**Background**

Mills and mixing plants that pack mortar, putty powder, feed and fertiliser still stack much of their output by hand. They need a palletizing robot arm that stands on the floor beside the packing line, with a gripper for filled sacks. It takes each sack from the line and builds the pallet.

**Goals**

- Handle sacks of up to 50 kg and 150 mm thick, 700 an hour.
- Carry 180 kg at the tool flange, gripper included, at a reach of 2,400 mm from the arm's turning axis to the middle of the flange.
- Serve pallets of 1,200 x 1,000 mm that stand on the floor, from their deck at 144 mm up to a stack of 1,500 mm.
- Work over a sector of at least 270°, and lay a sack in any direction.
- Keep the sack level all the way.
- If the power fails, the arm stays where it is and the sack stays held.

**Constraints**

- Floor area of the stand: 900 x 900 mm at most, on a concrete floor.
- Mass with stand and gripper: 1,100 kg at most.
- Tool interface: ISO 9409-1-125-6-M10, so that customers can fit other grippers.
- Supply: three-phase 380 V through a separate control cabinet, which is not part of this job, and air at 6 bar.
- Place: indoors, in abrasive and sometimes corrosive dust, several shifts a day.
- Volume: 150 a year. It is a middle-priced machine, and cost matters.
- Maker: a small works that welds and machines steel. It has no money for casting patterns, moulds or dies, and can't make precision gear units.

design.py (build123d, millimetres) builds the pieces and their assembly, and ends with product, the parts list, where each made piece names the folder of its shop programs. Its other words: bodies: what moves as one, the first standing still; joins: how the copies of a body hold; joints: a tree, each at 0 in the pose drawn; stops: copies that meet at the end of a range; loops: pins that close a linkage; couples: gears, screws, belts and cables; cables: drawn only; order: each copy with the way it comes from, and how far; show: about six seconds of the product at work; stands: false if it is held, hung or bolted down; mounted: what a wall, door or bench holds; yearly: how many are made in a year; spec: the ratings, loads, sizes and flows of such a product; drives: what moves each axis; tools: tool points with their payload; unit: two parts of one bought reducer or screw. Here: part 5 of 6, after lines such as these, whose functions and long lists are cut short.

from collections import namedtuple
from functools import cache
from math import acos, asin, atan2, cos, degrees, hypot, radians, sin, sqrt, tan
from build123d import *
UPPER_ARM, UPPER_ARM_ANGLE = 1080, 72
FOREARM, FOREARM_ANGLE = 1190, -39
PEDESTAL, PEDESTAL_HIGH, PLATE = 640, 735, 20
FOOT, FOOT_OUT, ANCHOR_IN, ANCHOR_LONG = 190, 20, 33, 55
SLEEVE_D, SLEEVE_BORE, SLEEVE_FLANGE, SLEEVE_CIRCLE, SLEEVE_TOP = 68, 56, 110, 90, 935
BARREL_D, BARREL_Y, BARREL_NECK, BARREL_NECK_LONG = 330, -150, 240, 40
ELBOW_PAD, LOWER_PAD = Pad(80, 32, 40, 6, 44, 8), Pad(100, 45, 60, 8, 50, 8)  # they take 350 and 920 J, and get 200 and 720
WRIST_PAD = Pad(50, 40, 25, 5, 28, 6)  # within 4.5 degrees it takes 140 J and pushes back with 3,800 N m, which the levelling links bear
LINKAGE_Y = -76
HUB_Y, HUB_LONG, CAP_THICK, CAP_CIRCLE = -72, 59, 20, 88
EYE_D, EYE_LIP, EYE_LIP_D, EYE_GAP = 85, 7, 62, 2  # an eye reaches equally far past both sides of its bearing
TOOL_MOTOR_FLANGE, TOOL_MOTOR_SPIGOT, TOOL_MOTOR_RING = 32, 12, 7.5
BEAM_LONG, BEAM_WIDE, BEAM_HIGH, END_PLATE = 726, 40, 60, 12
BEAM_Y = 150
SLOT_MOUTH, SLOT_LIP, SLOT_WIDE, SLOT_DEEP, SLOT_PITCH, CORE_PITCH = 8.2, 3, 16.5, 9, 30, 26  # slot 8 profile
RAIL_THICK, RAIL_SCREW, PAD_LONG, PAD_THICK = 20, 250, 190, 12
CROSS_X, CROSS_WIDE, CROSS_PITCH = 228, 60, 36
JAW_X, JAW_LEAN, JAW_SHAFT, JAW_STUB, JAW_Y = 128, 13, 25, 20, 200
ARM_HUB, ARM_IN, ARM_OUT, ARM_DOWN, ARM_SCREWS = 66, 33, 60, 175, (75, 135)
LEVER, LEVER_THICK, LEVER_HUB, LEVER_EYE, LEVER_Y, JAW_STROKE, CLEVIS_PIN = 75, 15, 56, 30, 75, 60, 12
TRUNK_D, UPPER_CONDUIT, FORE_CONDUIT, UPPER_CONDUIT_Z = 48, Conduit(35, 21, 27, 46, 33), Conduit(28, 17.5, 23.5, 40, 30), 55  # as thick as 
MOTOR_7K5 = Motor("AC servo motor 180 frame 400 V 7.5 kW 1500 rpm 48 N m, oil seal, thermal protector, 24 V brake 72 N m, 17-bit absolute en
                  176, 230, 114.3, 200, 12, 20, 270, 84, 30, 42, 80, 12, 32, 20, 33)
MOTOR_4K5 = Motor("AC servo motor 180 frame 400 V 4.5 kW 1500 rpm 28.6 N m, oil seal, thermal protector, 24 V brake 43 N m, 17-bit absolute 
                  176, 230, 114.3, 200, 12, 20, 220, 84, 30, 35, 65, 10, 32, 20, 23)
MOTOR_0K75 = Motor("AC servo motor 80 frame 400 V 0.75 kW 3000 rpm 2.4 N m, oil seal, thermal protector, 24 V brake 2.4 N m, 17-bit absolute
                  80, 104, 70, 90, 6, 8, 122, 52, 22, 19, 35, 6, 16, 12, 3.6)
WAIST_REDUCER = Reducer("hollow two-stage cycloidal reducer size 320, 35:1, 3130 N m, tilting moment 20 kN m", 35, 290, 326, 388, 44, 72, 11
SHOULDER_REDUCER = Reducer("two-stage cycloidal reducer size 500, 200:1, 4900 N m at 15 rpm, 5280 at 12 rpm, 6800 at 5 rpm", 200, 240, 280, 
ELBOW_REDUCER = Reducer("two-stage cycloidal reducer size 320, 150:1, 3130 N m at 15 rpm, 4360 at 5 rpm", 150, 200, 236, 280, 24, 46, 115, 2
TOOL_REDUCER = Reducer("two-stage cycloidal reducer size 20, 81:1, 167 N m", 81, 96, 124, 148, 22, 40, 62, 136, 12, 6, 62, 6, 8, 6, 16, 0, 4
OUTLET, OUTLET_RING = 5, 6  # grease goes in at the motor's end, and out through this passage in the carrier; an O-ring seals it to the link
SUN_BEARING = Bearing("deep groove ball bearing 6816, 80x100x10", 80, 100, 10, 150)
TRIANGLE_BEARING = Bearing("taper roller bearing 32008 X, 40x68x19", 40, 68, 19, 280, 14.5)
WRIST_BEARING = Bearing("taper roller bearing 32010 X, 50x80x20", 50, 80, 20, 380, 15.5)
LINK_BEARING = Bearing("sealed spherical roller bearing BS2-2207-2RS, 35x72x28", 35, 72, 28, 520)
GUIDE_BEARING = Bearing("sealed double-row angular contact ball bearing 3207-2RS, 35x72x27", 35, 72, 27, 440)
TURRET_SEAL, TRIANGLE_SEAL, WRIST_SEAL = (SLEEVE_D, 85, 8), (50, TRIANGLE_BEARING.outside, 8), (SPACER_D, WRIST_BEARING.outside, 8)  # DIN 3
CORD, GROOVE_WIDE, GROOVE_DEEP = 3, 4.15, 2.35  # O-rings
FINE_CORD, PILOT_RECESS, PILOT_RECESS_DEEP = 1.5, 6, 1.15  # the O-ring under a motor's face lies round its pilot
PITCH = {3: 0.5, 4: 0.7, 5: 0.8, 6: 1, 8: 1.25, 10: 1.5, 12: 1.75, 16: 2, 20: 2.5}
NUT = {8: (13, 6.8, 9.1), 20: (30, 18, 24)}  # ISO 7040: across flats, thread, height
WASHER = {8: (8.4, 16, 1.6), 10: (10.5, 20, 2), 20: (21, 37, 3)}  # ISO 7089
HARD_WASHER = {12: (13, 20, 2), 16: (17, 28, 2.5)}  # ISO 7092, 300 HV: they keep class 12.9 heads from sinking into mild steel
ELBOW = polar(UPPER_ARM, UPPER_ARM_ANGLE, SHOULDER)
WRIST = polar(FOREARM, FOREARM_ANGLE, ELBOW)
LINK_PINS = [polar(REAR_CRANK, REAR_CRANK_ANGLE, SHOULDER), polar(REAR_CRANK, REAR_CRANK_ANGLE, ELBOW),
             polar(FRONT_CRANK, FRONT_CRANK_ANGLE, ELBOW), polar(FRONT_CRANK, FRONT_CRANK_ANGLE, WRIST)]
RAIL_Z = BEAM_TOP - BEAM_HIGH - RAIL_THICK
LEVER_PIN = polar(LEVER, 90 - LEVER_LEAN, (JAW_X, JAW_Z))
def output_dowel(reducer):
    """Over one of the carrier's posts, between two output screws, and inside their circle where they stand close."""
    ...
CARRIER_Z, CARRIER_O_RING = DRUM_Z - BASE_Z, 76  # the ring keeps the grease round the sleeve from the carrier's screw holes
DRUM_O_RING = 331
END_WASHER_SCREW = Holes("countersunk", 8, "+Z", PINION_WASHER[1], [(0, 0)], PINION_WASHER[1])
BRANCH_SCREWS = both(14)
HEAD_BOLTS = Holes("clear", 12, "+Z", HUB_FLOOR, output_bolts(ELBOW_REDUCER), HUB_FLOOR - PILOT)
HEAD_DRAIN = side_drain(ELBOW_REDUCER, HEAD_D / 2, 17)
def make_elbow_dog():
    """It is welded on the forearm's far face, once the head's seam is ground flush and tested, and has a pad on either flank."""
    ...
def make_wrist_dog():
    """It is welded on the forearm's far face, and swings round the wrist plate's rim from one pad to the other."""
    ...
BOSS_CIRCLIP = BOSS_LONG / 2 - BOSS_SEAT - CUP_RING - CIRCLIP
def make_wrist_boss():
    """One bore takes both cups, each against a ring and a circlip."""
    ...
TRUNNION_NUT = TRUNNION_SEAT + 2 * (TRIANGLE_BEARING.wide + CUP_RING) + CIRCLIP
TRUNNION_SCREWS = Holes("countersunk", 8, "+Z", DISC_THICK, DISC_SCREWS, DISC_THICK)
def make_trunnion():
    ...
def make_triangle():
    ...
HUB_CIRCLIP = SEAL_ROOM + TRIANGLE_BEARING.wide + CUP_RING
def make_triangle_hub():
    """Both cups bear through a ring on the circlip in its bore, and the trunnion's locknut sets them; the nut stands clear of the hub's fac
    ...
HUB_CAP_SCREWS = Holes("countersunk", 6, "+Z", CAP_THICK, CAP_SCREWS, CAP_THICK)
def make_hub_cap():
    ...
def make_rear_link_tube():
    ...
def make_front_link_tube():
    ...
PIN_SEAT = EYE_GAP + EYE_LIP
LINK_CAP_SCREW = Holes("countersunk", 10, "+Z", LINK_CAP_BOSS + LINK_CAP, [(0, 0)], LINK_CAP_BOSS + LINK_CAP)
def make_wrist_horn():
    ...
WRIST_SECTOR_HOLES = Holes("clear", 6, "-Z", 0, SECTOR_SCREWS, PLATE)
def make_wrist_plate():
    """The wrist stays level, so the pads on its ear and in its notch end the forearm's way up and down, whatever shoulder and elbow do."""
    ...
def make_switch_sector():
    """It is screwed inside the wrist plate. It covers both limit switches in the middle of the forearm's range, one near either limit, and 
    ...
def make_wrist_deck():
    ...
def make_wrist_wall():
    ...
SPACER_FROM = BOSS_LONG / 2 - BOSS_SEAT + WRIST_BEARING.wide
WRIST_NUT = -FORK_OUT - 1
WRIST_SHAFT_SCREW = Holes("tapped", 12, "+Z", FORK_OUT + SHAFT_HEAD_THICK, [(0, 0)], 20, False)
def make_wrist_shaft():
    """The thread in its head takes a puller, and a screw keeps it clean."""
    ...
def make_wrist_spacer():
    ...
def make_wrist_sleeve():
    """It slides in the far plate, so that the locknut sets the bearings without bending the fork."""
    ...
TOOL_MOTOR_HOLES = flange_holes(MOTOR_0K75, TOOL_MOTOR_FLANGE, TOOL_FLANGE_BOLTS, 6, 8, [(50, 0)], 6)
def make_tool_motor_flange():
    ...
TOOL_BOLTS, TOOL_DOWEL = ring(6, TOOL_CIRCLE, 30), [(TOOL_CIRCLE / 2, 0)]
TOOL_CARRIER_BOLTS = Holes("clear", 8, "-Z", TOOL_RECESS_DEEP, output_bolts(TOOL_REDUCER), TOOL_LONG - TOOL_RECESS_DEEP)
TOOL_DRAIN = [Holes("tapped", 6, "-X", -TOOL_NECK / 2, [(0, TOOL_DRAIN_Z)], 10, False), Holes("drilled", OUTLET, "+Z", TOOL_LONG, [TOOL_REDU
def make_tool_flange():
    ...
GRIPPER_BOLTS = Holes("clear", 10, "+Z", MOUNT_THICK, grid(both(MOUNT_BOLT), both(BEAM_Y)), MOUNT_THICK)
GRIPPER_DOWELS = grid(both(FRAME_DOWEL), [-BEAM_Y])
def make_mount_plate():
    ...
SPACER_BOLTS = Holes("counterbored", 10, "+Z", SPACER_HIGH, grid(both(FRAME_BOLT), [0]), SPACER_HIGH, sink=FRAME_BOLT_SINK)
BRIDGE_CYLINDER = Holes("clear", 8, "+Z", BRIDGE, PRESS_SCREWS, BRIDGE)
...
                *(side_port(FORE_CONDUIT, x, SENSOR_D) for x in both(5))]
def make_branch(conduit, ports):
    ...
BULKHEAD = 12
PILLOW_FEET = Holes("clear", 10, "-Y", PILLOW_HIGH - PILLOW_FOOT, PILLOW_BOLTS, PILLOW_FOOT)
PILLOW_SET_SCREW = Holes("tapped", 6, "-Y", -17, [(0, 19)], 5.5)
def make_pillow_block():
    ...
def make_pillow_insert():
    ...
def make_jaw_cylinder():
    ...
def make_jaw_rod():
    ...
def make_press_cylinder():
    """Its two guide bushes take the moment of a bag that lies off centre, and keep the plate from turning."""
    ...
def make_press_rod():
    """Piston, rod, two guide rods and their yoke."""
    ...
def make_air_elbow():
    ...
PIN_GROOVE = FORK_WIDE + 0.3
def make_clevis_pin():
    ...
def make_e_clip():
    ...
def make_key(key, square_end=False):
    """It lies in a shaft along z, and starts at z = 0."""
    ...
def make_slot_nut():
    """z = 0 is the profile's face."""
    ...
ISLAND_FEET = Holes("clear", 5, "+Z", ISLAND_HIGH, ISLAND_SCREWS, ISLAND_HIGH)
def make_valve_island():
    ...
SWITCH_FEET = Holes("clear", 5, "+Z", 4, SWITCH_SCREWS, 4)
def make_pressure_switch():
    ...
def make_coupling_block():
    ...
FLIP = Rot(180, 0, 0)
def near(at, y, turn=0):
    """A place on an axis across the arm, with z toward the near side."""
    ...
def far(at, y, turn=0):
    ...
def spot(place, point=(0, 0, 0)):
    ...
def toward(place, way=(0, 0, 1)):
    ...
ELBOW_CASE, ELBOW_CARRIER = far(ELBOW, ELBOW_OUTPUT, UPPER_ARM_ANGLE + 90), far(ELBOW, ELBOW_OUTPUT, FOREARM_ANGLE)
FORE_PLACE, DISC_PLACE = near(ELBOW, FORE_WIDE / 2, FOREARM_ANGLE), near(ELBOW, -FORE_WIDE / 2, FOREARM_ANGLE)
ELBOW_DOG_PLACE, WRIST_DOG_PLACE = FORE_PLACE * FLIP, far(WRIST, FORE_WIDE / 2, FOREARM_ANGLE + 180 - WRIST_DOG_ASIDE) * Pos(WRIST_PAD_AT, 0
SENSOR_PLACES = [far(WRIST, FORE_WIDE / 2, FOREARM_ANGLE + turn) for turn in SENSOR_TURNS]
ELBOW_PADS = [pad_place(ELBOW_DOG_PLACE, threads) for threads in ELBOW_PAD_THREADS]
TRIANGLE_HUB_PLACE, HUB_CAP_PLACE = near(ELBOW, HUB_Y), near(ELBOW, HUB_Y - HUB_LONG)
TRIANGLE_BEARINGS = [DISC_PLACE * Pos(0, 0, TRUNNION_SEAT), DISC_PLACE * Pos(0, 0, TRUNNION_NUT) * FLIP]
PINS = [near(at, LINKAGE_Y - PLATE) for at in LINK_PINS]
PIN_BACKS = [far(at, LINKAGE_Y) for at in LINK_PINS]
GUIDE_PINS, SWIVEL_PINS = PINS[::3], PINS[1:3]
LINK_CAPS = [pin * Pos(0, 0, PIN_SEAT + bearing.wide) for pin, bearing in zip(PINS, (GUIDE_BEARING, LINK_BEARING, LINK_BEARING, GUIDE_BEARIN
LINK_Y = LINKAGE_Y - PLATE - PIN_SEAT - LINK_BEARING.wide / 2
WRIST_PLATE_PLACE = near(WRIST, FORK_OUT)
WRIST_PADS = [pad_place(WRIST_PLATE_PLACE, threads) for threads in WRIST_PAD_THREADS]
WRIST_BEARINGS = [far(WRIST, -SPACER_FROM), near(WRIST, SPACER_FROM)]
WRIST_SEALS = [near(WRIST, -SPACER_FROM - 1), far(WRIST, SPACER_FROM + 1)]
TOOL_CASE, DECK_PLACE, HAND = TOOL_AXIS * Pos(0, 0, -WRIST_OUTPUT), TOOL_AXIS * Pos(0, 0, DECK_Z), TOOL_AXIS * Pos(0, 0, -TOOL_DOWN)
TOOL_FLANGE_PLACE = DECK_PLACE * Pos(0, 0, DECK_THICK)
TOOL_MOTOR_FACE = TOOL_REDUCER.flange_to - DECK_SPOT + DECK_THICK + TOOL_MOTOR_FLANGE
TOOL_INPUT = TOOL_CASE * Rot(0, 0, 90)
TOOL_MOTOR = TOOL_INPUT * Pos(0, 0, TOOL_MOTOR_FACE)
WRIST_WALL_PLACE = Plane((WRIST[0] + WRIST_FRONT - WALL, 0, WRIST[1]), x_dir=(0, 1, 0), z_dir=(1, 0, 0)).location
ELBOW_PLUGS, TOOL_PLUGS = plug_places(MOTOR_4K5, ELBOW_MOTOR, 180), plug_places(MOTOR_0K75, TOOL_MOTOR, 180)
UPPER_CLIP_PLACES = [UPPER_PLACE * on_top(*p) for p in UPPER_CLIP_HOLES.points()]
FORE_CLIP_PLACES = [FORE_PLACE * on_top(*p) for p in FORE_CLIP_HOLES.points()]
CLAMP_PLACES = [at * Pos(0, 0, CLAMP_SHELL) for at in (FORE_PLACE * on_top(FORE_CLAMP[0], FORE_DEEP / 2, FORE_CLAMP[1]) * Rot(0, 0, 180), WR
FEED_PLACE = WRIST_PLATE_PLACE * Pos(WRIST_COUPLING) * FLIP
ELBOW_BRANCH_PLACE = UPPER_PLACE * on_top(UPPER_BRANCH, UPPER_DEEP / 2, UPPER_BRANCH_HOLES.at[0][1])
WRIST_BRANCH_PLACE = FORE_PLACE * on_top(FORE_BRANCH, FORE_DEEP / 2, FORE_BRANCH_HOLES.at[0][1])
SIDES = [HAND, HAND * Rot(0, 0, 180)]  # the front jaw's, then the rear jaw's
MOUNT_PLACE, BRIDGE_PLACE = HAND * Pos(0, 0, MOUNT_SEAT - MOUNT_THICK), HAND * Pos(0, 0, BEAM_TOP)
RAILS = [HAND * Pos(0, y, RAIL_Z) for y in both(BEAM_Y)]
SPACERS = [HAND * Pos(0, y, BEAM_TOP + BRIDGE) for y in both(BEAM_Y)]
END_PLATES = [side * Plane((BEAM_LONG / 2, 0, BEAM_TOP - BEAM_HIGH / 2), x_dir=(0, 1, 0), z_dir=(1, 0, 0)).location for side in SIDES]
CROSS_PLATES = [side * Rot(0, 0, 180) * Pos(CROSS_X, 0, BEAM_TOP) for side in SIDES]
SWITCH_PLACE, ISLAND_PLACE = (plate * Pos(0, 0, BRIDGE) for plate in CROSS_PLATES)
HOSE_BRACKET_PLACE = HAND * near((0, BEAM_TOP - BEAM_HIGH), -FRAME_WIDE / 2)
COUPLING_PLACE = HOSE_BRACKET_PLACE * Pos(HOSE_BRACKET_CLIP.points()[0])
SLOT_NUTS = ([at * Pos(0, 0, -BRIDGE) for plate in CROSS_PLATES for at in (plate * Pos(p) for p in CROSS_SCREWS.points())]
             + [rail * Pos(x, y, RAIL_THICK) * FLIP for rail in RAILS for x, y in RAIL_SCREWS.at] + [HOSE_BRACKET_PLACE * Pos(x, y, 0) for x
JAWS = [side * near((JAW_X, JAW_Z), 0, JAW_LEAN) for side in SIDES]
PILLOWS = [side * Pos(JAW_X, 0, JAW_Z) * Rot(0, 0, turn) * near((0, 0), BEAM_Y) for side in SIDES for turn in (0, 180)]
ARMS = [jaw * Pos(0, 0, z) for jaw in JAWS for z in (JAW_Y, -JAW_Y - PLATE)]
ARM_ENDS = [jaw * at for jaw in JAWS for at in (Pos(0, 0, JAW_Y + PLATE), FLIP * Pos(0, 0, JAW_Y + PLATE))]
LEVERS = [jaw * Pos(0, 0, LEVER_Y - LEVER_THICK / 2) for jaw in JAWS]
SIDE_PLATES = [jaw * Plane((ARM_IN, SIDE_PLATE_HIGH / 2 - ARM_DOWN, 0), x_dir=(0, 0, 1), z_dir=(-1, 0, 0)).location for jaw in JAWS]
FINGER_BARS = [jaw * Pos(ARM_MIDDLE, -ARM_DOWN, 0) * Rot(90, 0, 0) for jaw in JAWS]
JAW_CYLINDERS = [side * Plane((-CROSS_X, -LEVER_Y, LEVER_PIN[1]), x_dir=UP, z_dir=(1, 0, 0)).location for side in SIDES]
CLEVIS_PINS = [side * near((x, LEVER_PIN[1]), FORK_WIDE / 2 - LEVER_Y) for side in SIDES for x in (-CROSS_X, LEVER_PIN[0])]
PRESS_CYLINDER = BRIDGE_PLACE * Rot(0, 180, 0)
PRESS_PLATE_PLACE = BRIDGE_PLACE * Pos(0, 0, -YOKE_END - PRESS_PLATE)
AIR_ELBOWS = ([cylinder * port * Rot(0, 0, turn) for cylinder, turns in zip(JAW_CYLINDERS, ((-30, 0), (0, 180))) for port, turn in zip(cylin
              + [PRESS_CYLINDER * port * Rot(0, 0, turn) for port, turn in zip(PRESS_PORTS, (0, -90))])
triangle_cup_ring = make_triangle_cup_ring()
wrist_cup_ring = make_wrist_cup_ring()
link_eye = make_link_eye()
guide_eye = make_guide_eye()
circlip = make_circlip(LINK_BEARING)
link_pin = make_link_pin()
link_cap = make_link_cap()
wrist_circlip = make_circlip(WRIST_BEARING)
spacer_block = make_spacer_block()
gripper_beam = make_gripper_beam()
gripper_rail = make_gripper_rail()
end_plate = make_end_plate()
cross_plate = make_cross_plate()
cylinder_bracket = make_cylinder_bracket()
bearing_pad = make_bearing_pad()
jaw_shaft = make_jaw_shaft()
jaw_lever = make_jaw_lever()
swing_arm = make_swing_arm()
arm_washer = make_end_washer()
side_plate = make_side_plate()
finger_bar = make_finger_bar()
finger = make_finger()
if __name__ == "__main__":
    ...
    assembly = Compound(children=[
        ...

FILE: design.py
        near(WRIST, 0) * make_wrist_boss(),  # Wrist boss-1
        ELBOW_DOG_PLACE * make_elbow_dog(),  # Elbow dog-1
        ELBOW_PADS[0] * make_stop_pad(LOWER_PAD),  # Lower elbow pad-1
        *[at * make_cap_screw(8, 25) for at in pad_screws(LOWER_PAD).seats(ELBOW_PADS[0])],  # Stop pad screw
        ELBOW_PADS[1] * make_stop_pad(ELBOW_PAD),  # Elbow pad-1
        *[at * make_cap_screw(6, 20) for at in pad_screws(ELBOW_PAD).seats(ELBOW_PADS[1])],  # Elbow pad screw
        WRIST_DOG_PLACE * make_wrist_dog(),  # Wrist dog-1
        *[at * make_limit_switch() for at in SENSOR_PLACES],  # Limit switch
        *[at * make_cap_screw(5, 12) for switch in SENSOR_PLACES for at in SENSOR_FEET.seats(switch)],  # Limit switch screw
        *[at * make_washer(12) for at in HEAD_BOLTS.seats(FORE_PLACE)],  # Hard washer M12
        *[at * make_cap_screw(12, 45) for at in HEAD_BOLTS.seats(FORE_PLACE, HARD_WASHER[12][2])],  # Elbow carrier screw
        ELBOW_CARRIER * outlet_place(ELBOW_REDUCER) * make_o_ring(OUTLET_RING, FINE_CORD),  # Outlet O-ring-3
        HEAD_DRAIN[0].seats(FORE_PLACE, -0.5)[0] * make_set_screw(8, 10),  # Drain plug-3
        ELBOW_CARRIER * Pos(*output_dowel(ELBOW_REDUCER)[0], -11.5) * make_dowel(10, 24),  # Dowel 10-1
        DISC_PLACE * make_trunnion(),  # Trunnion-1
        *[at * make_countersunk_screw(8, 30) for at in TRUNNION_SCREWS.seats(DISC_PLACE)],  # Trunnion screw
        # ---- Triangle and links
        near(ELBOW, LINKAGE_Y) * make_triangle(),  # Triangle-1
        TRIANGLE_HUB_PLACE * make_triangle_hub(),  # Triangle hub-1
        far(ELBOW, HUB_Y - TRIANGLE_SEAL[2]) * make_lip_seal(*TRIANGLE_SEAL),  # Triangle seal-1
        *[at * make_taper_cone(TRIANGLE_BEARING) for at in TRIANGLE_BEARINGS],  # Triangle bearing cone
        *[at * make_taper_cup(TRIANGLE_BEARING) for at in TRIANGLE_BEARINGS],  # Triangle bearing cup
        TRIANGLE_HUB_PLACE * Pos(0, 0, HUB_CIRCLIP) * make_circlip(TRIANGLE_BEARING),  # Triangle circlip-1
        *[at * Pos(0, 0, TRIANGLE_BEARING.wide) * triangle_cup_ring for at in TRIANGLE_BEARINGS],  # Triangle cup ring
        DISC_PLACE * Pos(0, 0, TRUNNION_NUT) * make_locknut(TRIANGLE_BEARING.bore, 58, 9),  # Trunnion locknut-1
        HUB_CAP_PLACE * make_hub_cap(),  # Hub cap-1
        *[at * make_countersunk_screw(6, 30) for at in HUB_CAP_SCREWS.seats(HUB_CAP_PLACE)],  # Hub cap screw
        near(LINK_PINS[0], LINK_Y, UPPER_ARM_ANGLE) * make_rear_link_tube(),  # Rear link tube-1
        near(LINK_PINS[2], LINK_Y, FOREARM_ANGLE) * make_front_link_tube(),  # Front link tube-1
        *[pin * Pos(0, 0, EYE_GAP) * link_eye for pin in SWIVEL_PINS],  # Link eye
        *[pin * Pos(0, 0, PIN_SEAT) * make_spherical_inner() for pin in SWIVEL_PINS],  # Link bearing inner ring
        *[pin * Pos(0, 0, PIN_SEAT) * make_spherical_outer() for pin in SWIVEL_PINS],  # Link bearing outer ring
        *[pin * Pos(0, 0, EYE_GAP) * guide_eye for pin in GUIDE_PINS],  # Guide eye
        *[pin * Pos(0, 0, PIN_SEAT) * make_guide_inner() for pin in GUIDE_PINS],  # Guide bearing inner ring
        *[pin * Pos(0, 0, PIN_SEAT) * make_guide_outer() for pin in GUIDE_PINS],  # Guide bearing outer ring
        *[at * circlip for at in LINK_CAPS],  # Circlip
        *[at * link_pin for at in PINS],  # Link pin
        *[at * make_washer(20) for at in PIN_BACKS],  # Washer M20
        *[at * Pos(0, 0, WASHER[20][2]) * make_nut(20, *NUT[20]) for at in PIN_BACKS],  # Locknut M20
        *[at * link_cap for at in LINK_CAPS],  # Link cap
        *[LINK_CAP_SCREW.seats(at)[0] * make_countersunk_screw(10, 30) for at in LINK_CAPS],  # Link cap screw
        # ---- Wrist
        near(WRIST, LINKAGE_Y) * make_wrist_horn(),  # Wrist horn-1
        WRIST_PLATE_PLACE * make_wrist_plate(),  # Wrist plate-1
        *[at * make_stop_pad(WRIST_PAD) for at in WRIST_PADS],  # Wrist pad
        *[at * make_cap_screw(5, 16) for pad in WRIST_PADS for at in pad_screws(WRIST_PAD).seats(pad)],  # Wrist pad screw
        WRIST_PLATE_PLACE * Pos(0, 0, PLATE) * make_switch_sector(),  # Switch sector-1
        *[at * make_cap_screw(6, 30) for at in WRIST_SECTOR_HOLES.seats(WRIST_PLATE_PLACE)],  # Sector screw
        DECK_PLACE * make_wrist_deck(),  # Wrist deck-1
        WRIST_WALL_PLACE * make_wrist_wall(),  # Wrist wall-1
        *[at * make_taper_cone(WRIST_BEARING) for at in WRIST_BEARINGS],  # Wrist bearing cone
        *[at * make_taper_cup(WRIST_BEARING) for at in WRIST_BEARINGS],  # Wrist bearing cup
        *[at * make_lip_seal(*WRIST_SEAL) for at in WRIST_SEALS],  # Wrist seal
        *[at * wrist_circlip for at in (near(WRIST, -BOSS_CIRCLIP), far(WRIST, BOSS_CIRCLIP))],  # Wrist circlip
        *[at * Pos(0, 0, WRIST_BEARING.wide) * wrist_cup_ring for at in WRIST_BEARINGS],  # Wrist cup ring
        near(WRIST, 0) * make_wrist_shaft(),  # Wrist shaft-1
        WRIST_SHAFT_SCREW.seats(near(WRIST, 0))[0] * make_cap_screw(12, 16),  # Shaft plug screw-1
        near(WRIST, -SPACER_FROM) * make_wrist_spacer(),  # Wrist spacer-1
        far(WRIST, SPACER_FROM) * make_wrist_sleeve(),  # Wrist sleeve-1
        far(WRIST, -WRIST_NUT) * make_locknut(WRIST_BEARING.bore, 70, 11),  # Wrist locknut-1
        TOOL_CASE * make_reducer_case(TOOL_REDUCER),  # Tool reducer case-1
        *[TOOL_CASE * at * make_main_bearing(TOOL_REDUCER) for at in main_bearing_places(TOOL_REDUCER)],  # Tool main bearing
        TOOL_CASE * seal_place(TOOL_REDUCER) * make_reducer_seal(TOOL_REDUCER),  # Tool reducer seal-1
        TOOL_CASE * make_reducer_carrier(TOOL_REDUCER),  # Tool carrier-1
        *[TOOL_CASE * at * make_reducer_disc(TOOL_REDUCER) for at in disc_places(TOOL_REDUCER)],  # Tool cycloid disc
        *[TOOL_CASE * Pos(at) * make_reducer_crank(TOOL_REDUCER) for at in crank_places(TOOL_REDUCER)],  # Tool crank
        TOOL_CASE * Pos(0, 0, case_o_ring(TOOL_REDUCER)) * make_o_ring(TOOL_REDUCER.spigot - 5),  # Tool case O-ring-1
        *[at * make_cap_screw(6, 30) for at in reducer_case_holes(TOOL_REDUCER).seats(TOOL_CASE)],  # Tool case screw
        TOOL_FLANGE_PLACE * make_tool_motor_flange(),  # Tool motor flange-1
        TOOL_FLANGE_PLACE * Pos(0, 0, -TOOL_MOTOR_RING) * make_o_ring(TOOL_REDUCER.spigot - 5),  # Tool flange O-ring-1
        *[at * make_cap_screw(6, 45) for at in TOOL_MOTOR_HOLES[0].seats(TOOL_FLANGE_PLACE)],  # Tool flange screw
        TOOL_MOTOR_HOLES[2].seats(TOOL_FLANGE_PLACE)[0] * make_grease_nipple(6),  # Tool grease nipple-1
        TOOL_MOTOR * make_motor_frame(MOTOR_0K75),  # Tool motor frame-1
        TOOL_MOTOR * make_motor_stator(MOTOR_0K75),  # Tool stator-1
        *[TOOL_MOTOR * at * make_motor_bearing(MOTOR_0K75) for at in motor_bearing_places(MOTOR_0K75)],  # Tool motor bearing
        TOOL_MOTOR * make_motor_brake(MOTOR_0K75),  # Tool brake-1
        TOOL_MOTOR * make_motor_encoder(MOTOR_0K75),  # Tool encoder-1
        TOOL_MOTOR * make_motor_cap(MOTOR_0K75),  # Tool encoder cap-1
        TOOL_MOTOR * make_motor_rotor(MOTOR_0K75),  # Tool rotor-1
        *[at * make_cap_screw(6, 16) for at in motor_screws(MOTOR_0K75).seats(TOOL_MOTOR)],  # Tool motor screw
        TOOL_MOTOR * Pos(0, 0, FINE_CORD / 2 - PILOT_RECESS_DEEP) * make_o_ring(pilot_ring(MOTOR_0K75), FINE_CORD),  # Tool motor O-ring-1
        TOOL_PLUGS[0] * make_plug(MOTOR_0K75.power),  # Tool power plug-1
        TOOL_PLUGS[1] * make_plug(MOTOR_0K75.signal),  # Tool encoder plug-1
        TOOL_INPUT * make_input_gear(TOOL_REDUCER, MOTOR_0K75, TOOL_MOTOR_FACE),  # Tool input gear-1
        TOOL_INPUT * Pos(0, 0, stack(TOOL_REDUCER)[5] + 2) * FLIP * make_cap_screw(6, 25),  # Tool gear screw-1
        HAND * make_tool_flange(),  # Tool flange-1
        *[at * make_cap_screw(8, 30) for at in TOOL_CARRIER_BOLTS.seats(HAND)],  # Tool carrier screw
        TOOL_CASE * outlet_place(TOOL_REDUCER) * make_o_ring(OUTLET_RING, FINE_CORD),  # Outlet O-ring-4
        TOOL_DRAIN[0].seats(HAND, -0.3)[0] * make_set_screw(6, 6),  # Tool drain plug-1
        TOOL_CASE * Pos(*output_dowel(TOOL_REDUCER)[0], -8.5) * make_dowel(6, 16),  # Dowel 6-1
        HAND * Pos(*TOOL_DOWEL[0], -11) * make_dowel(10, 24),  # Dowel 10-2
        # ---- Conduit fittings
        *[at * make_conduit_clip(UPPER_CONDUIT) for at in UPPER_CLIP_PLACES],  # Large clip
        *[at * make_conduit_clip(FORE_CONDUIT) for at in FORE_CLIP_PLACES],  # Conduit clip
        *[at * Pos(0, 0, CLIP_THICK) * make_cap_screw(6, 10) for at in UPPER_CLIP_PLACES + FORE_CLIP_PLACES],  # Clip screw
        ELBOW_BRANCH_PLACE * make_branch(UPPER_CONDUIT, ELBOW_BRANCH),  # Elbow branch-1
        WRIST_BRANCH_PLACE * make_branch(FORE_CONDUIT, WRIST_BRANCH),  # Wrist branch-1
        *[at * Pos(x, 0, CLIP_THICK) * make_cap_screw(6, 10) for at in (ELBOW_BRANCH_PLACE, WRIST_BRANCH_PLACE) for x in BRANCH_SCREWS],  # Clip screw
        *[at * make_clamp_shell() for clamp in CLAMP_PLACES for at in (clamp * FLIP, clamp)],  # Lead clamp shell
        *[at * make_cap_screw(6, 30) for clamp in CLAMP_PLACES for at in CLAMP_SCREWS.seats(clamp)],  # Lead clamp screw
        FEED_PLACE * make_wrist_coupling(),  # Wrist coupling-1
        *[at * make_cap_screw(5, 10) for at in FEED_FEET.seats(FEED_PLACE)],  # Wrist coupling screw
        # ---- Gripper frame
        MOUNT_PLACE * make_mount_plate(),  # Mount plate-1
        *[MOUNT_PLACE * Pos(at) * FLIP * make_cap_screw(10, 25) for at in TOOL_BOLTS],  # Mount screw
        *[at * make_cap_screw(10, 35) for at in GRIPPER_BOLTS.seats(MOUNT_PLACE)],  # Gripper screw
        *[MOUNT_PLACE * Pos(*at, -11) * make_dowel(8, 20) for at in GRIPPER_DOWELS],  # Dowel 8
        *[at * spacer_block for at in SPACERS],  # Spacer block
        BRIDGE_PLACE * make_press_bridge(),  # Press bridge-1
        *[rail * Pos(0, 0, RAIL_THICK + BEAM_HIGH / 2) * gripper_beam for rail in RAILS],  # Gripper beam
        *[at * gripper_rail for at in RAILS],  # Gripper rail
        *[at * end_plate for at in END_PLATES],  # End plate
        *[at * make_countersunk_screw(8, 30) for plate in END_PLATES for at in END_PLATE_SCREWS.seats(plate)],  # End plate screw
        *[at * make_cap_screw(10, 100) for spacer in SPACERS for at in SPACER_BOLTS.seats(spacer)],  # Frame screw
        *[at * make_slot_nut() for at in SLOT_NUTS],  # Slot nut
        *[at * cross_plate for at in CROSS_PLATES],  # Cross plate
        *[at * make_washer(8) for plate in CROSS_PLATES for at in CROSS_SCREWS.seats(plate)],  # Washer M8
        *[at * make_cap_screw(8, 20) for plate in CROSS_PLATES for at in CROSS_SCREWS.seats(plate, WASHER[8][2])],  # Slot screw
        *[at * make_washer(8) for rail in RAILS for at in RAIL_SCREWS.seats(rail)],  # Washer M8
        *[at * make_cap_screw(8, 30) for rail in RAILS for at in RAIL_SCREWS.seats(rail, WASHER[8][2])],  # Rail screw
        *[side * near((-CROSS_X, LEVER_PIN[1]), LEVER_THICK / 2 - LEVER_Y) * cylinder_bracket for side in SIDES],  # Cylinder bracket
        *[at * make_countersunk_screw(8, 25) for plate in CROSS_PLATES for at in CROSS_BRACKET.seats(plate)],  # Bracket screw
        ISLAND_PLACE * make_valve_island(),  # Valve island-1
        *[at * make_cap_screw(5, 30) for at in ISLAND_FEET.seats(ISLAND_PLACE)],  # Island screw
        SWITCH_PLACE * make_pressure_switch(),  # Pressure switch-1
        *[at * make_cap_screw(5, 12) for at in SWITCH_FEET.seats(SWITCH_PLACE)],  # Switch screw
        HOSE_BRACKET_PLACE * make_hose_bracket(),  # Hose bracket-1
        *[at * make_washer(8) for at in HOSE_BRACKET_SCREWS.seats(HOSE_BRACKET_PLACE)],  # Washer M8
        *[at * make_cap_screw(8, 16) for at in HOSE_BRACKET_SCREWS.seats(HOSE_BRACKET_PLACE, WASHER[8][2])],  # Hose bracket screw
        COUPLING_PLACE * make_coupling_block(),  # Coupling block-1
        COUPLING_PLACE * Pos(0, 0, CLIP_THICK) * make_cap_screw(5, 8),  # Coupling screw-1
        # ---- Jaws
        *[side * Pos(JAW_X, y, RAIL_Z - PAD_THICK) * bearing_pad for side in SIDES for y in (BEAM_Y, -BEAM_Y)],  # Bearing pad
        *[at * make_pillow_block() for at in PILLOWS],  # Pillow block
        *[at * make_pillow_insert() for at in PILLOWS],  # Pillow insert
        *[PILLOW_SET_SCREW.seats(at, JAW_SHAFT / 2 + 6 + PILLOW_SET_SCREW.level)[0] * make_set_screw(6, 6) for at in PILLOWS],  # Insert set screw
        *[at * make_washer(10) for block in PILLOWS for at in PILLOW_FEET.seats(block)],  # Washer M10
        *[at * make_cap_screw(10, 45) for block in PILLOWS for at in PILLOW_FEET.seats(block, WASHER[10][2])],  # Pillow screw
        *[at * jaw_shaft for at in JAWS],  # Jaw shaft
        *[jaw * Pos(0, 0, LEVER_Y - LEVER_KEY.long / 2) * make_key(LEVER_KEY) for jaw in JAWS],  # Lever key
        *[jaw * end * Pos(0, 0, ARM_KEY_Z) * make_key(ARM_KEY, True) for jaw in JAWS for end in (Location(), FLIP)],  # Arm key
        *[at * jaw_lever for at in LEVERS],  # Jaw lever
        *[LEVER_SET_SCREW.seats(at, (JAW_SHAFT - LEVER_HUB) / 2 + 12)[0] * make_set_screw(6, 12) for at in LEVERS],  # Lever set screw
        *[at * swing_arm for at in ARMS],  # Swing arm
        *[at * arm_washer for at in ARM_ENDS],  # Arm washer
        *[END_WASHER_SCREW.seats(at)[0] * make_countersunk_screw(8, 20) for at in ARM_ENDS],  # End screw
        *[at * side_plate for at in SIDE_PLATES],  # Side plate
        *[at * make_countersunk_screw(8, 50) for plate in SIDE_PLATES for at in SIDE_PLATE_SCREWS.seats(plate)],  # Side plate screw
        *[at * make_washer(8) for arm in ARMS for at in ARM_PLATE_HOLES.seats(arm)],  # Washer M8
        *[at * make_nut(8, *NUT[8]) for arm in ARMS for at in ARM_PLATE_HOLES.seats(arm, WASHER[8][2])],  # Locknut M8
        *[at * finger_bar for at in FINGER_BARS],  # Finger bar
        *[at * make_cap_screw(10, 45) for bar in FINGER_BARS for at in FINGER_BAR_SCREWS.seats(bar)],  # Finger bar screw
        *[jaw * Pos(ARM_MIDDLE, -ARM_DOWN - 2, z) * finger for jaw in JAWS for z in FINGER_AT],  # Finger
        *[at * make_jaw_cylinder() for at in JAW_CYLINDERS],  # Jaw cylinder
        *[at * make_jaw_rod() for at in JAW_CYLINDERS],  # Jaw rod
        *[at * make_clevis_pin() for at in CLEVIS_PINS],  # Clevis pin
        *[at * Pos(0, 0, PIN_GROOVE + 0.02) * Rot(0, 0, 90) * make_e_clip() for at in CLEVIS_PINS],  # E-clip
        # ---- Press
        PRESS_CYLINDER * make_press_cylinder(),  # Press cylinder-1
        PRESS_CYLINDER * make_press_rod(),  # Press rod-1
        *[at * make_cap_screw(8, 25) for at in BRIDGE_CYLINDER.seats(BRIDGE_PLACE)],  # Press cylinder screw
        PRESS_PLATE_PLACE * make_press_plate(),  # Press plate-1
        *[at * make_countersunk_screw(8, 20) for at in PRESS_PLATE_SCREWS.seats(PRESS_PLATE_PLACE)],  # Press plate screw

        *[at * make_air_elbow() for at in AIR_ELBOWS],  # Air elbow
    ])

STEEL, ARM_STEEL, GEAR_STEEL = "mild steel S235", "structural steel S355", "case-hardening steel 16MnCr5"
SHAFT_STEEL, PIN_STEEL, ALUMINIUM, STAINLESS = "steel C45", "alloy steel 42CrMo4", "aluminium 6061-T6", "stainless steel 304"
GREY, WHITE = "#a9aeb2 paint", "#e6e4d8 paint"


def made(folder, material, finish, **more):
    return {"folder": folder, "material": material, "finish": finish, **more}


def bought(name, **more):
    return {"bought": name, **more}


def copies(name, first, last=None):
    """The first so many copies of a piece, or those from first to last."""
    return [f"{name}-{k}" for k in (range(first, last + 1) if last else range(1, first + 1))]


def joined(these, those, how):
    return [[a, b, how] for a, b in zip(these, those * len(these))]


def put(names, way=None, travel=None):
    return {"put": names, "from": way, "travel": travel} if way else {"put": names}


def hinge(name, on, moves, place, axis, **more):
    return {"name": name, "type": "hinge", "on": on, "moves": moves, "at": spot(place), "axis": axis, **more}


def slide(name, on, moves, place, stroke, out):
    """out: how far the rod is drawn out."""
    return {"name": name, "type": "slide", "on": on, "moves": moves, "at": spot(place), "axis": toward(place), "range": [-out, stroke - out]}


CYLINDER_FORCE, PRESS_FORCE = 1180, 750  # N, bores 50 and 40 at 6 bar, pushing: they shut a jaw and press; the return strokes give 990 and 630
ENCLOSURE = "die-cast terminal enclosure 200x180x102, IP66, with outside feet, gasket and earth bosses, drilled to order"
JAW_CYLINDER = "pneumatic cylinder, ISO 15552 body, bore 50, stroke 60, 6 bar, with clevis, lengthened rod, rod fork and two reed switches"
GUIDED_CYLINDER = "guided pneumatic cylinder, bore 40, stroke 125, 6 bar, with two guide rods 16 in slide bushes, yoke and two reed switches"

product = {
    "name": "Four-axis bag palletizing robot, 180 kg",
    "yearly": 150,
    "pieces": {
        "Foot": made("foot", STEEL, GREY),
        "Pedestal leg": made("pedestal_leg", STEEL, GREY),
        "Connector rail": made("connector_rail", STEEL, GREY),
        "Low rail": made("low_rail", STEEL, GREY),
        "Top rail": made("top_rail", STEEL, GREY),
        "Gusset": made("gusset", STEEL, GREY),
        "Pedestal top": made("pedestal_top", STEEL, GREY),
        "Stop post": made("stop_post", ARM_STEEL, GREY),
        "Post screw": bought("ISO4762 M16x35"),
        "Anchor stud": bought("chemical anchor stud M20, the end that stands above the floor", finish="zinc steel", material="steel", grams=135, threads=[male(20, PITCH[20], (0, 0, 0), (0, 0, ANCHOR_LONG))]),
        "Washer M20": bought("ISO7089 M20"),
        "Locknut M20": bought("ISO7040 M20"),
        "Connector box": bought(ENCLOSURE, finish="black paint", material="aluminium", grams=1400, threads=BOX_STANDOFFS.threads() + BOX_BOND.threads() + BOX_LID_THREADS.threads()),
        "Box cover": bought(ENCLOSURE, finish="black paint", material="aluminium", grams=580, threads=LID_BOND.threads()),
        "Box gasket": bought(ENCLOSURE, finish="black rubber", material="rubber NBR", grams=4),
        "Battery board": made("battery_board", "FR4", "green plastic"),
        "Board screw": bought("ISO4762 M3x6"),
        "Box screw": bought("ISO4762 M6x12"),
        "Toothed washer": bought("toothed lock washer DIN 6797 A 6.4", finish="zinc steel", material="spring steel", grams=0.3),
        "Earth lug": bought("ring terminal M6 for a protective earth of 6 mm2", finish="tin", material="copper", grams=2),
        "Earth screw": bought("ISO4762 M6x12"),
        "Cover screw": bought("ISO4762 M6x16"),
        "Trunk gland": bought("sealed conduit gland M63 for 48 mm conduit", finish="black plastic", material="PA6", grams=70, threads=[male(63, 1.5, (0, 0, 0), (0, 0, -BULKHEAD))]),
        "Panel nut M63": bought("gland locknut M63x1.5", finish="nickel", material="brass", grams=55, threads=[female(63, 1.5, (0, 0, 0), (0, 0, 6))]),
        "Power socket": bought("keyed panel socket M50, 16 poles 46 A 500 V with leading earth, 8 poles 24 V", finish="nickel", material="brass", grams=320, threads=[male(50, 1.5, (0, 0, 0), (0, 0, -BULKHEAD))]),
        "Panel nut M50": bought("gland locknut M50x1.5", finish="nickel", material="brass", grams=25, threads=[female(50, 1.5, (0, 0, 0), (0, 0, 5))]),
        "Signal socket": bought("keyed panel socket M32, 61 poles, 24 V, shielded", finish="nickel", material="brass", grams=130, threads=[male(32, 1.5, (0, 0, 0), (0, 0, -BULKHEAD))]),
        "Panel nut M32": bought("gland locknut M32x1.5", finish="nickel", material="brass", grams=16, threads=[female(32, 1.5, (0, 0, 0), (0, 0, 5))]),
        "Air inlet": bought("bulkhead push-in air coupling M16 for 10 mm tube", finish="nickel", material="brass", grams=35, threads=[male(16, 1.5, (0, 0, 0), (0, 0, -BULKHEAD))]),
        "Panel nut M16": bought("gland locknut M16x1.5", finish="nickel", material="brass", grams=8, threads=[female(16, 1.5, (0, 0, 0), (0, 0, 5))]),
        "Base flange": made("base_flange", STEEL, GREY),
        "Cable sleeve": made("cable_sleeve", ALUMINIUM, "black anodised aluminium"),
        "Sleeve O-ring": bought(f"ORING {SLEEVE_D - 4.5:g}x{CORD}"),
        "Carrier O-ring": bought(f"ORING {CARRIER_O_RING:g}x{CORD}"),
        "Sleeve screw": bought("ISO4762 M6x20"),
        "Base screw": bought("ISO4762 M20x40"),
        "Dowel 12": bought("ISO2338 12x28"),
        "Hard washer M16": bought("washer ISO 7092 16, 300 HV", finish="blackened steel", material="steel", grams=7.6),
        "Waist carrier screw": bought("ISO4762 M16x55"),
        "Outlet O-ring": bought(f"ORING {OUTLET_RING}x{FINE_CORD}"),
        "Waist reducer case": bought(WAIST_REDUCER.name, finish="blackened steel", material="steel", grams=235 * WAIST_REDUCER.kg),
        "Waist main bearing": bought(WAIST_REDUCER.name, finish="steel", material="steel", grams=19 * WAIST_REDUCER.kg),
        "Waist reducer seal": bought(WAIST_REDUCER.name, finish="black rubber", material="rubber NBR", grams=1 * WAIST_REDUCER.kg),
        "Waist carrier": bought(WAIST_REDUCER.name, finish="blackened steel", material="steel", grams=445 * WAIST_REDUCER.kg, threads=carrier_threads(WAIST_REDUCER).threads()),
        "Waist cycloid disc": bought(WAIST_REDUCER.name, finish="steel", material="steel", grams=90 * WAIST_REDUCER.kg),
        "Waist crank": bought(WAIST_REDUCER.name, finish="steel", material="steel", grams=24 * WAIST_REDUCER.kg),
        "Waist case O-ring": bought(f"ORING {WAIST_REDUCER.spigot - 5:g}x{CORD}"),
        "Waist sun": bought(WAIST_REDUCER.name, finish="steel", material="steel", grams=28 * WAIST_REDUCER.kg, threads=SUN_THREADS.threads()),
        "Sun pilot inner ring": bought(WAIST_REDUCER.name, finish="steel", material="steel", grams=SUN_BEARING.grams / 2),
        "Sun pilot outer ring": bought(WAIST_REDUCER.name, finish="steel", material="steel", grams=SUN_BEARING.grams / 2),
        "Sun bearing inner ring": bought(SUN_BEARING.name, finish="steel", material="steel", grams=SUN_BEARING.grams / 2),
        "Sun bearing outer ring": bought(SUN_BEARING.name, finish="steel", material="steel", grams=SUN_BEARING.grams / 2),
        "Waist wheel": made("waist_wheel", GEAR_STEEL, "steel"),
        "Wheel screw": bought("ISO4762 M8x20"),
        "Drum": made("drum", STEEL, GREY),
        "Drum O-ring": bought(f"ORING {DRUM_O_RING:g}x{CORD}"),
        "Waist case screw": bought("ISO4762 M16x90"),
        "Waist motor frame": bought(MOTOR_4K5.name, finish="black paint", material="aluminium", grams=300 * MOTOR_4K5.kg, threads=socket_threads(MOTOR_4K5)),
        "Waist stator": bought(MOTOR_4K5.name, finish="copper", material="steel", grams=360 * MOTOR_4K5.kg),
        "Waist motor bearing": bought(MOTOR_4K5.name, finish="steel", material="steel", grams=7 * MOTOR_4K5.kg),
        "Waist brake": bought(MOTOR_4K5.name, finish="zinc steel", material="steel", grams=110 * MOTOR_4K5.kg),
        "Waist encoder": bought(MOTOR_4K5.name, finish="green plastic", material="PC", grams=8 * MOTOR_4K5.kg),
        "Waist encoder cap": bought(MOTOR_4K5.name, finish="black paint", material="aluminium", grams=8 * MOTOR_4K5.kg),
        "Waist rotor": bought(MOTOR_4K5.name, finish="steel", material="steel", grams=200 * MOTOR_4K5.kg, threads=rotor_thread(MOTOR_4K5).threads()),
        "Waist motor screw": bought("ISO4762 M12x40"),
        "Motor O-ring": bought(f"ORING {pilot_ring(MOTOR_4K5)}x{FINE_CORD}"),
        "Power plug": bought("keyed right-angle power plug M32, 46 A 500 V, 4 + 2 poles", finish="black plastic", material="zinc", grams=170, threads=[female(MOTOR_4K5.power, 1, (0, 0, 0), (0, 0, MOTOR_4K5.power / 2 + 0.6))]),
        "Encoder plug": bought("keyed right-angle encoder plug M20, 24 V, 8 poles, shielded", finish="black plastic", material="zinc", grams=66, threads=[female(MOTOR_4K5.signal, 1, (0, 0, 0), (0, 0, MOTOR_4K5.signal / 2 + 0.6))]),
        "Waist pinion": made("waist_pinion", GEAR_STEEL, "steel"),
        "End washer": made("end_washer", SHAFT_STEEL, "black paint"),
        "End screw": bought("ISO10642 M8x20"),
        "Grease nipple": bought("grease nipple DIN 71412 A M8", finish="zinc steel", material="steel", grams=6, threads=[male(8, PITCH[8], (0, 0, 0), (0, 0, -6))]),
        "Vent screw": bought("ISO4762 M8x12"),
        "Drain plug": bought("ISO4026 M8x10"),
        "Turret seal": bought("radial shaft seal DIN 3760 68x85x8", finish="black rubber", material="rubber NBR", grams=28),
        "Stop stud": made("stop_stud", ARM_STEEL, GREY),
        "Buffer": bought("polyurethane buffer bush 55x80x60, 95 Shore A", finish="black rubber", material="rubber PU", grams=190),
        "Buffer washer": made("buffer_washer", SHAFT_STEEL, "black paint"),
        "Turret floor": made("turret_floor", STEEL, GREY),
        "Gear case": made("gear_case", STEEL, GREY),
        "Motor pad": made("motor_pad", STEEL, GREY),
        "Saddle": made("saddle", STEEL, GREY),
        "Rear wall": made("rear_wall", STEEL, GREY),
        "Front wall": made("front_wall", STEEL, GREY),
        "Shoulder barrel": made("shoulder_barrel", STEEL, GREY),
        "Cheek": made("cheek", STEEL, GREY),
        "Cheek rib": made("cheek_rib", STEEL, GREY),
        "Shelf": made("shelf", STEEL, GREY),
        "Horn": made("horn", STEEL, GREY),
        "Stop block": made("stop_block", ARM_STEEL, GREY),
        "Forward block": made("forward_block", ARM_STEEL, GREY),
        "Stop pad": bought("polyurethane buffer 100x50x70, 90 Shore A, on a steel back", finish="black plastic", material="PU on steel", grams=650),
        "Forward pad": bought("polyurethane buffer 120x80x80, 90 Shore A, on a steel back", finish="black plastic", material="PU on steel", grams=1400),
        "Stop pad screw": bought("ISO4762 M8x25"),
        "Junction box": bought("die-cast terminal box with lid, terminal strip, earth terminal, air manifold and six glands", finish="dark grey paint", material="aluminium", grams=650),
        "Junction screw": bought("ISO4762 M6x16"),
        "Shoulder reducer case": bought(SHOULDER_REDUCER.name, finish="blackened steel", material="steel", grams=300 * SHOULDER_REDUCER.kg),
        "Shoulder main bearing": bought(SHOULDER_REDUCER.name, finish="steel", material="steel", grams=25 * SHOULDER_REDUCER.kg),
        "Shoulder reducer seal": bought(SHOULDER_REDUCER.name, finish="black rubber", material="rubber NBR", grams=3 * SHOULDER_REDUCER.kg),
        "Shoulder carrier": bought(SHOULDER_REDUCER.name, finish="blackened steel", material="steel", grams=420 * SHOULDER_REDUCER.kg, threads=carrier_threads(SHOULDER_REDUCER).threads()),
        "Shoulder cycloid disc": bought(SHOULDER_REDUCER.name, finish="steel", material="steel", grams=70 * SHOULDER_REDUCER.kg),
        "Shoulder crank": bought(SHOULDER_REDUCER.name, finish="steel", material="steel", grams=22 * SHOULDER_REDUCER.kg),
        "Shoulder case O-ring": bought(f"ORING {SHOULDER_REDUCER.spigot - 5:g}x{CORD}"),
        "Shoulder case screw": bought("ISO4762 M12x50"),
        "Shoulder motor flange": made("shoulder_motor_flange", ALUMINIUM, "#333036 paint"),
        "Shoulder flange O-ring": bought(f"ORING {BARREL_NECK - 5:g}x{CORD}"),
        "Shoulder flange screw": bought("ISO4762 M10x30"),
        "Shoulder motor frame": bought(MOTOR_7K5.name, finish="black paint", material="aluminium", grams=300 * MOTOR_7K5.kg, threads=socket_threads(MOTOR_7K5)),
        "Shoulder stator": bought(MOTOR_7K5.name, finish="copper", material="steel", grams=360 * MOTOR_7K5.kg),
        "Shoulder motor bearing": bought(MOTOR_7K5.name, finish="steel", material="steel", grams=7 * MOTOR_7K5.kg),
        "Shoulder brake": bought(MOTOR_7K5.name, finish="zinc steel", material="steel", grams=110 * MOTOR_7K5.kg),
        "Shoulder encoder": bought(MOTOR_7K5.name, finish="green plastic", material="PC", grams=8 * MOTOR_7K5.kg),
        "Shoulder encoder cap": bought(MOTOR_7K5.name, finish="black paint", material="aluminium", grams=8 * MOTOR_7K5.kg),
        "Shoulder rotor": bought(MOTOR_7K5.name, finish="steel", material="steel", grams=200 * MOTOR_7K5.kg, threads=rotor_thread(MOTOR_7K5).threads()),
        "Shoulder motor screw": bought("ISO4762 M12x40"),
        "Shoulder input gear": bought(SHOULDER_REDUCER.name, finish="steel", material="steel", grams=21 * SHOULDER_REDUCER.kg),
        "Shoulder gear screw": bought("ISO4762 M8x80"),
        "Shoulder hub": made("shoulder_hub", ARM_STEEL, GREY),
        "Upper arm tube": made("upper_arm_tube", ARM_STEEL, GREY),
        "Hub backing": made("hub_backing", STEEL, GREY),
        "Housing backing": made("housing_backing", STEEL, GREY),
        "Elbow housing": made("elbow_housing", STEEL, GREY),
        "Stop dog": made("stop_dog", ARM_STEEL, GREY),
        "Forward dog": made("forward_dog", ARM_STEEL, GREY),
        "Elbow stop block": made("elbow_stop_block", ARM_STEEL, GREY),
        "Elbow stop lug": made("elbow_stop_lug", ARM_STEEL, GREY),
        "Shoulder carrier screw": bought("ISO4762 M16x50"),
        "Hub cover": made("hub_cover", STEEL, GREY),
        "Hub cover screw": bought("ISO4762 M6x12"),
        "Elbow reducer case": bought(ELBOW_REDUCER.name, finish="blackened steel", material="steel", grams=300 * ELBOW_REDUCER.kg),
        "Elbow main bearing": bought(ELBOW_REDUCER.name, finish="steel", material="steel", grams=25 * ELBOW_REDUCER.kg),
        "Elbow reducer seal": bought(ELBOW_REDUCER.name, finish="black rubber", material="rubber NBR", grams=3 * ELBOW_REDUCER.kg),
        "Elbow carrier": bought(ELBOW_REDUCER.name, finish="blackened steel", material="steel", grams=420 * ELBOW_REDUCER.kg, threads=carrier_threads(ELBOW_REDUCER).threads()),
        "Elbow cycloid disc": bought(ELBOW_REDUCER.name, finish="steel", material="steel", grams=70 * ELBOW_REDUCER.kg),
        "Elbow crank": bought(ELBOW_REDUCER.name, finish="steel", material="steel", grams=22 * ELBOW_REDUCER.kg),
        "Elbow case O-ring": bought(f"ORING {ELBOW_REDUCER.spigot - 5:g}x{CORD}"),
        "Elbow case screw": bought("ISO4762 M10x40"),
        "Elbow motor flange": made("elbow_motor_flange", ALUMINIUM, "#333036 paint"),
        "Elbow flange O-ring": bought(f"ORING {ELBOW_REDUCER.spigot - 5:g}x{CORD}"),
        "Elbow flange screw": bought("ISO4762 M10x30"),
        "Elbow motor frame": bought(MOTOR_4K5.name, finish="black paint", material="aluminium", grams=300 * MOTOR_4K5.kg, threads=socket_threads(MOTOR_4K5)),
        "Elbow stator": bought(MOTOR_4K5.name, finish="copper", material="steel", grams=360 * MOTOR_4K5.kg),
        "Elbow motor bearing": bought(MOTOR_4K5.name, finish="steel", material="steel", grams=7 * MOTOR_4K5.kg),
        "Elbow brake": bought(MOTOR_4K5.name, finish="zinc steel", material="steel", grams=110 * MOTOR_4K5.kg),
        "Elbow encoder": bought(MOTOR_4K5.name, finish="green plastic", material="PC", grams=8 * MOTOR_4K5.kg),
        "Elbow encoder cap": bought(MOTOR_4K5.name, finish="black paint", material="aluminium", grams=8 * MOTOR_4K5.kg),
        "Elbow rotor": bought(MOTOR_4K5.name, finish="steel", material="steel", grams=200 * MOTOR_4K5.kg, threads=rotor_thread(MOTOR_4K5).threads()),
        "Elbow motor screw": bought("ISO4762 M12x40"),
        "Elbow input gear": bought(ELBOW_REDUCER.name, finish="steel", material="steel", grams=21 * ELBOW_REDUCER.kg),
        "Elbow gear screw": bought("ISO4762 M8x60"),
        "Forearm head": made("forearm_head", STEEL, GREY),
        "Forearm tube": made("forearm_tube", ARM_STEEL, GREY),
        "Nose strip": made("nose_strip", STEEL, GREY),
        "Wrist boss": made("wrist_boss", STEEL, GREY),
        "Elbow dog": made("elbow_dog", ARM_STEEL, GREY),
        "Lower elbow pad": bought("polyurethane buffer 100x45x60, 90 Shore A, on a steel back", finish="black plastic", material="PU on steel", grams=540),
        "Elbow pad": bought("polyurethane buffer 80x32x40, 90 Shore A, on a steel back", finish="black plastic", material="PU on steel", grams=240),
        "Elbow pad screw": bought("ISO4762 M6x20"),
        "Wrist dog": made("wrist_dog", ARM_STEEL, GREY),
        "Limit switch": bought("inductive safety switch 24 V, flat 44x26x12, two outputs, range 4 mm, IP67", finish="black plastic", material="PA6", grams=30),
        "Limit switch screw": bought("ISO4762 M5x12"),
        "Hard washer M12": bought("washer ISO 7092 12, 300 HV", finish="blackened steel", material="steel", grams=2.8),
        "Elbow carrier screw": bought("ISO4762 M12x45"),
        "Dowel 10": bought("ISO2338 10x24"),
        "Trunnion": made("trunnion", SHAFT_STEEL, "#4a444c paint"),
        "Trunnion screw": bought("ISO10642 M8x30"),
        "Triangle": made("triangle", STEEL, GREY),
        "Triangle hub": made("triangle_hub", STEEL, GREY),
        "Triangle seal": bought("radial shaft seal DIN 3760 50x68x8", finish="black rubber", material="rubber NBR", grams=22),
        "Triangle bearing cone": bought(TRIANGLE_BEARING.name, finish="steel", material="steel", grams=TRIANGLE_BEARING.grams / 2),
        "Triangle bearing cup": bought(TRIANGLE_BEARING.name, finish="steel", material="steel", grams=TRIANGLE_BEARING.grams / 2),
        "Triangle circlip": bought("circlip DIN 472 68x2.5", finish="blackened steel", material="spring steel", grams=16, flexible=True),
        "Triangle cup ring": made("triangle_cup_ring", SHAFT_STEEL, "steel"),
        "Trunnion locknut": bought("self-locking bearing nut KM8, M40x1.5", finish="steel", material="steel", grams=85, threads=[female(TRIANGLE_BEARING.bore, 1.5, (0, 0, 0), (0, 0, 9))]),
        "Hub cap": made("hub_cap", STEEL, GREY),
        "Hub cap screw": bought("ISO10642 M6x30"),
        "Rear link tube": made("rear_link_tube", STEEL, GREY),
        "Front link tube": made("front_link_tube", STEEL, GREY),
        "Link eye": made("link_eye", STEEL, GREY),
        "Link bearing inner ring": bought(LINK_BEARING.name, finish="steel", material="steel", grams=LINK_BEARING.grams / 2),
        "Link bearing outer ring": bought(LINK_BEARING.name, finish="steel", material="steel", grams=LINK_BEARING.grams / 2),
        "Guide eye": made("guide_eye", STEEL, GREY),
        "Guide bearing inner ring": bought(GUIDE_BEARING.name, finish="steel", material="steel", grams=0.3 * GUIDE_BEARING.grams),
        "Guide bearing outer ring": bought(GUIDE_BEARING.name, finish="steel", material="steel", grams=0.7 * GUIDE_BEARING.grams),
        "Circlip": bought("circlip DIN 472 72x2.5", finish="blackened steel", material="spring steel", grams=18, flexible=True),
        "Link pin": made("link_pin", PIN_STEEL, "blackened steel"),
        "Link cap": made("link_cap", STEEL, GREY),
        "Link cap screw": bought("ISO10642 M10x30"),
        "Wrist horn": made("wrist_horn", STEEL, GREY),
        "Wrist plate": made("wrist_plate", STEEL, GREY),
        "Wrist pad": bought("polyurethane buffer 50x40x25, 90 Shore A, on a steel back", finish="black plastic", material="PU on steel", grams=130),
        "Wrist pad screw": bought("ISO4762 M5x16"),
        "Switch sector": made("switch_sector", STEEL, GREY),
        "Sector screw": bought("ISO4762 M6x30"),
        "Wrist deck": made("wrist_deck", STEEL, GREY),
        "Wrist wall": made("wrist_wall", STEEL, GREY),
        "Wrist bearing cone": bought(WRIST_BEARING.name, finish="steel", material="steel", grams=WRIST_BEARING.grams / 2),
        "Wrist bearing cup": bought(WRIST_BEARING.name, finish="steel", material="steel", grams=WRIST_BEARING.grams / 2),
        "Wrist seal": bought("radial shaft seal DIN 3760 60x80x8", finish="black rubber", material="rubber NBR", grams=26),
        "Wrist circlip": bought("circlip DIN 472 80x2.5", finish="blackened steel", material="spring steel", grams=22, flexible=True),
        "Wrist cup ring": made("wrist_cup_ring", SHAFT_STEEL, "steel"),
        "Wrist shaft": made("wrist_shaft", PIN_STEEL, GREY),
        "Shaft plug screw": bought("ISO4762 M12x16"),
        "Wrist spacer": made("wrist_spacer", SHAFT_STEEL, "steel"),
        "Wrist sleeve": made("wrist_sleeve", SHAFT_STEEL, "steel"),
        "Wrist locknut": bought("self-locking bearing nut KM10, M50x1.5", finish="steel", material="steel", grams=150, threads=[female(WRIST_BEARING.bore, 1.5, (0, 0, 0), (0, 0, 11))]),
        "Tool reducer case": bought(TOOL_REDUCER.name, finish="blackened steel", material="steel", grams=300 * TOOL_REDUCER.kg),
        "Tool main bearing": bought(TOOL_REDUCER.name, finish="steel", material="steel", grams=25 * TOOL_REDUCER.kg),
        "Tool reducer seal": bought(TOOL_REDUCER.name, finish="black rubber", material="rubber NBR", grams=3 * TOOL_REDUCER.kg),
        "Tool carrier": bought(TOOL_REDUCER.name, finish="blackened steel", material="steel", grams=420 * TOOL_REDUCER.kg, threads=carrier_threads(TOOL_REDUCER).threads()),
        "Tool cycloid disc": bought(TOOL_REDUCER.name, finish="steel", material="steel", grams=70 * TOOL_REDUCER.kg),
        "Tool crank": bought(TOOL_REDUCER.name, finish="steel", material="steel", grams=22 * TOOL_REDUCER.kg),
        "Tool case O-ring": bought(f"ORING {TOOL_REDUCER.spigot - 5:g}x{CORD}"),
        "Tool case screw": bought("ISO4762 M6x30"),
        "Tool motor flange": made("tool_motor_flange", ALUMINIUM, "aluminium"),
        "Tool flange O-ring": bought(f"ORING {TOOL_REDUCER.spigot - 5:g}x{CORD}"),
        "Tool flange screw": bought("ISO4762 M6x45"),
        "Tool grease nipple": bought("grease nipple DIN 71412 A M6", finish="zinc steel", material="steel", grams=4, threads=[male(6, PITCH[6], (0, 0, 0), (0, 0, -6))]),
        "Tool drain plug": bought("ISO4026 M6x6"),
        "Tool motor frame": bought(MOTOR_0K75.name, finish="black paint", material="aluminium", grams=300 * MOTOR_0K75.kg, threads=socket_threads(MOTOR_0K75)),
        "Tool stator": bought(MOTOR_0K75.name, finish="copper", material="steel", grams=360 * MOTOR_0K75.kg),
        "Tool motor bearing": bought(MOTOR_0K75.name, finish="steel", material="steel", grams=7 * MOTOR_0K75.kg),
        "Tool brake": bought(MOTOR_0K75.name, finish="zinc steel", material="steel", grams=110 * MOTOR_0K75.kg),
        "Tool encoder": bought(MOTOR_0K75.name, finish="green plastic", material="PC", grams=8 * MOTOR_0K75.kg),
        "Tool encoder cap": bought(MOTOR_0K75.name, finish="black paint", material="aluminium", grams=8 * MOTOR_0K75.kg),
        "Tool rotor": bought(MOTOR_0K75.name, finish="steel", material="steel", grams=200 * MOTOR_0K75.kg, threads=rotor_thread(MOTOR_0K75).threads()),
        "Tool motor screw": bought("ISO4762 M6x16"),
        "Tool motor O-ring": bought(f"ORING {pilot_ring(MOTOR_0K75)}x{FINE_CORD}"),
        "Tool power plug": bought("keyed right-angle power plug M16, 10 A 500 V, 4 + 2 poles", finish="black plastic", material="zinc", grams=42, threads=[female(MOTOR_0K75.power, 1, (0, 0, 0), (0, 0, MOTOR_0K75.power / 2 + 0.6))]),
        "Tool encoder plug": bought("keyed right-angle encoder plug M12, 24 V, 8 poles, shielded", finish="black plastic", material="zinc", grams=24, threads=[female(MOTOR_0K75.signal, 1, (0, 0, 0), (0, 0, MOTOR_0K75.signal / 2 + 0.6))]),
        "Tool input gear": bought(TOOL_REDUCER.name, finish="steel", material="steel", grams=21 * TOOL_REDUCER.kg),
        "Tool gear screw": bought("ISO4762 M6x25"),
        "Tool flange": made("tool_flange", SHAFT_STEEL, "blackened steel"),
        "Tool carrier screw": bought("ISO4762 M8x30"),
        "Dowel 6": bought("ISO2338 6x16"),
        "Large clip": bought("P-clip for 35 mm conduit", finish="black plastic", material="PA6", grams=8),
        "Conduit clip": bought("P-clip for 28 mm conduit", finish="black plastic", material="PA6", grams=6),
        "Clip screw": bought("ISO4762 M6x10"),
        "Elbow branch": bought("conduit branch from 35 to 28 mm conduit, two side outlets", finish="black plastic", material="PA6", grams=50),
        "Wrist branch": bought("conduit end distributor for 28 mm conduit, six outlets", finish="black plastic", material="PA6", grams=40),
        "Lead clamp shell": bought("ribbed shell of a multi-line clamp for leads of 10, 8, 8 and 6 mm", finish="black plastic", material="PP", grams=15),
        "Lead clamp screw": bought("ISO4762 M6x30"),
        "Wrist coupling": bought("feed-through coupling for 10 mm air hose and 8 mm cable, with a strain-relief gland at each end", finish="black plastic", material="PA6", grams=45),
        "Wrist coupling screw": bought("ISO4762 M5x10"),
        "Mount plate": made("mount_plate", ALUMINIUM, "aluminium"),
        "Mount screw": bought("ISO4762 M10x25"),
        "Gripper screw": bought("ISO4762 M10x35"),
        "Dowel 8": bought("ISO2338 8x20"),
        "Spacer block": made("spacer_block", ALUMINIUM, "aluminium"),
        "Press bridge": made("press_bridge", ALUMINIUM, "aluminium"),
        "Gripper beam": made("gripper_beam", "aluminium 6063-T6", "aluminium"),
        "Gripper rail": made("gripper_rail", ALUMINIUM, "black anodised aluminium"),
        "End plate": made("end_plate", ALUMINIUM, "black anodised aluminium"),
        "End plate screw": bought("ISO10642 M8x30"),
        "Washer M10": bought("ISO7089 M10"),
        "Frame screw": bought("ISO4762 M10x100"),
        "Slot nut": bought("T-slot nut, slot 8, M8", finish="zinc steel", material="steel", grams=10, threads=[female(8, PITCH[8], (0, 0, -SLOT_LIP), (0, 0, 0.4 - SLOT_DEEP))]),
        "Cross plate": made("cross_plate", ALUMINIUM, "aluminium"),
        "Washer M8": bought("ISO7089 M8"),
        "Slot screw": bought("ISO4762 M8x20"),
        "Rail screw": bought("ISO4762 M8x30"),
        "Cylinder bracket": made("cylinder_bracket", STEEL, "zinc steel"),
        "Bracket screw": bought("ISO10642 M8x25"),
        "Valve island": bought("valve island, three bistable 5/2 solenoid valves 24 V 1 W, inlet check valve, silencers and eight sensor inputs, 6 bar", finish="black plastic", material="aluminium", grams=480),
        "Island screw": bought("ISO4762 M5x30"),
        "Pressure switch": bought("air pressure switch 24 V, 1 to 10 bar", finish="light grey plastic", material="PA6", grams=60),
        "Switch screw": bought("ISO4762 M5x12"),
        "Hose bracket": made("hose_bracket", STEEL, "#c8781e paint"),
        "Hose bracket screw": bought("ISO4762 M8x16"),
        "Coupling block": bought("air and signal quick coupling, 10 mm tube and 19 poles 24 V", finish="brass", material="aluminium", grams=70),
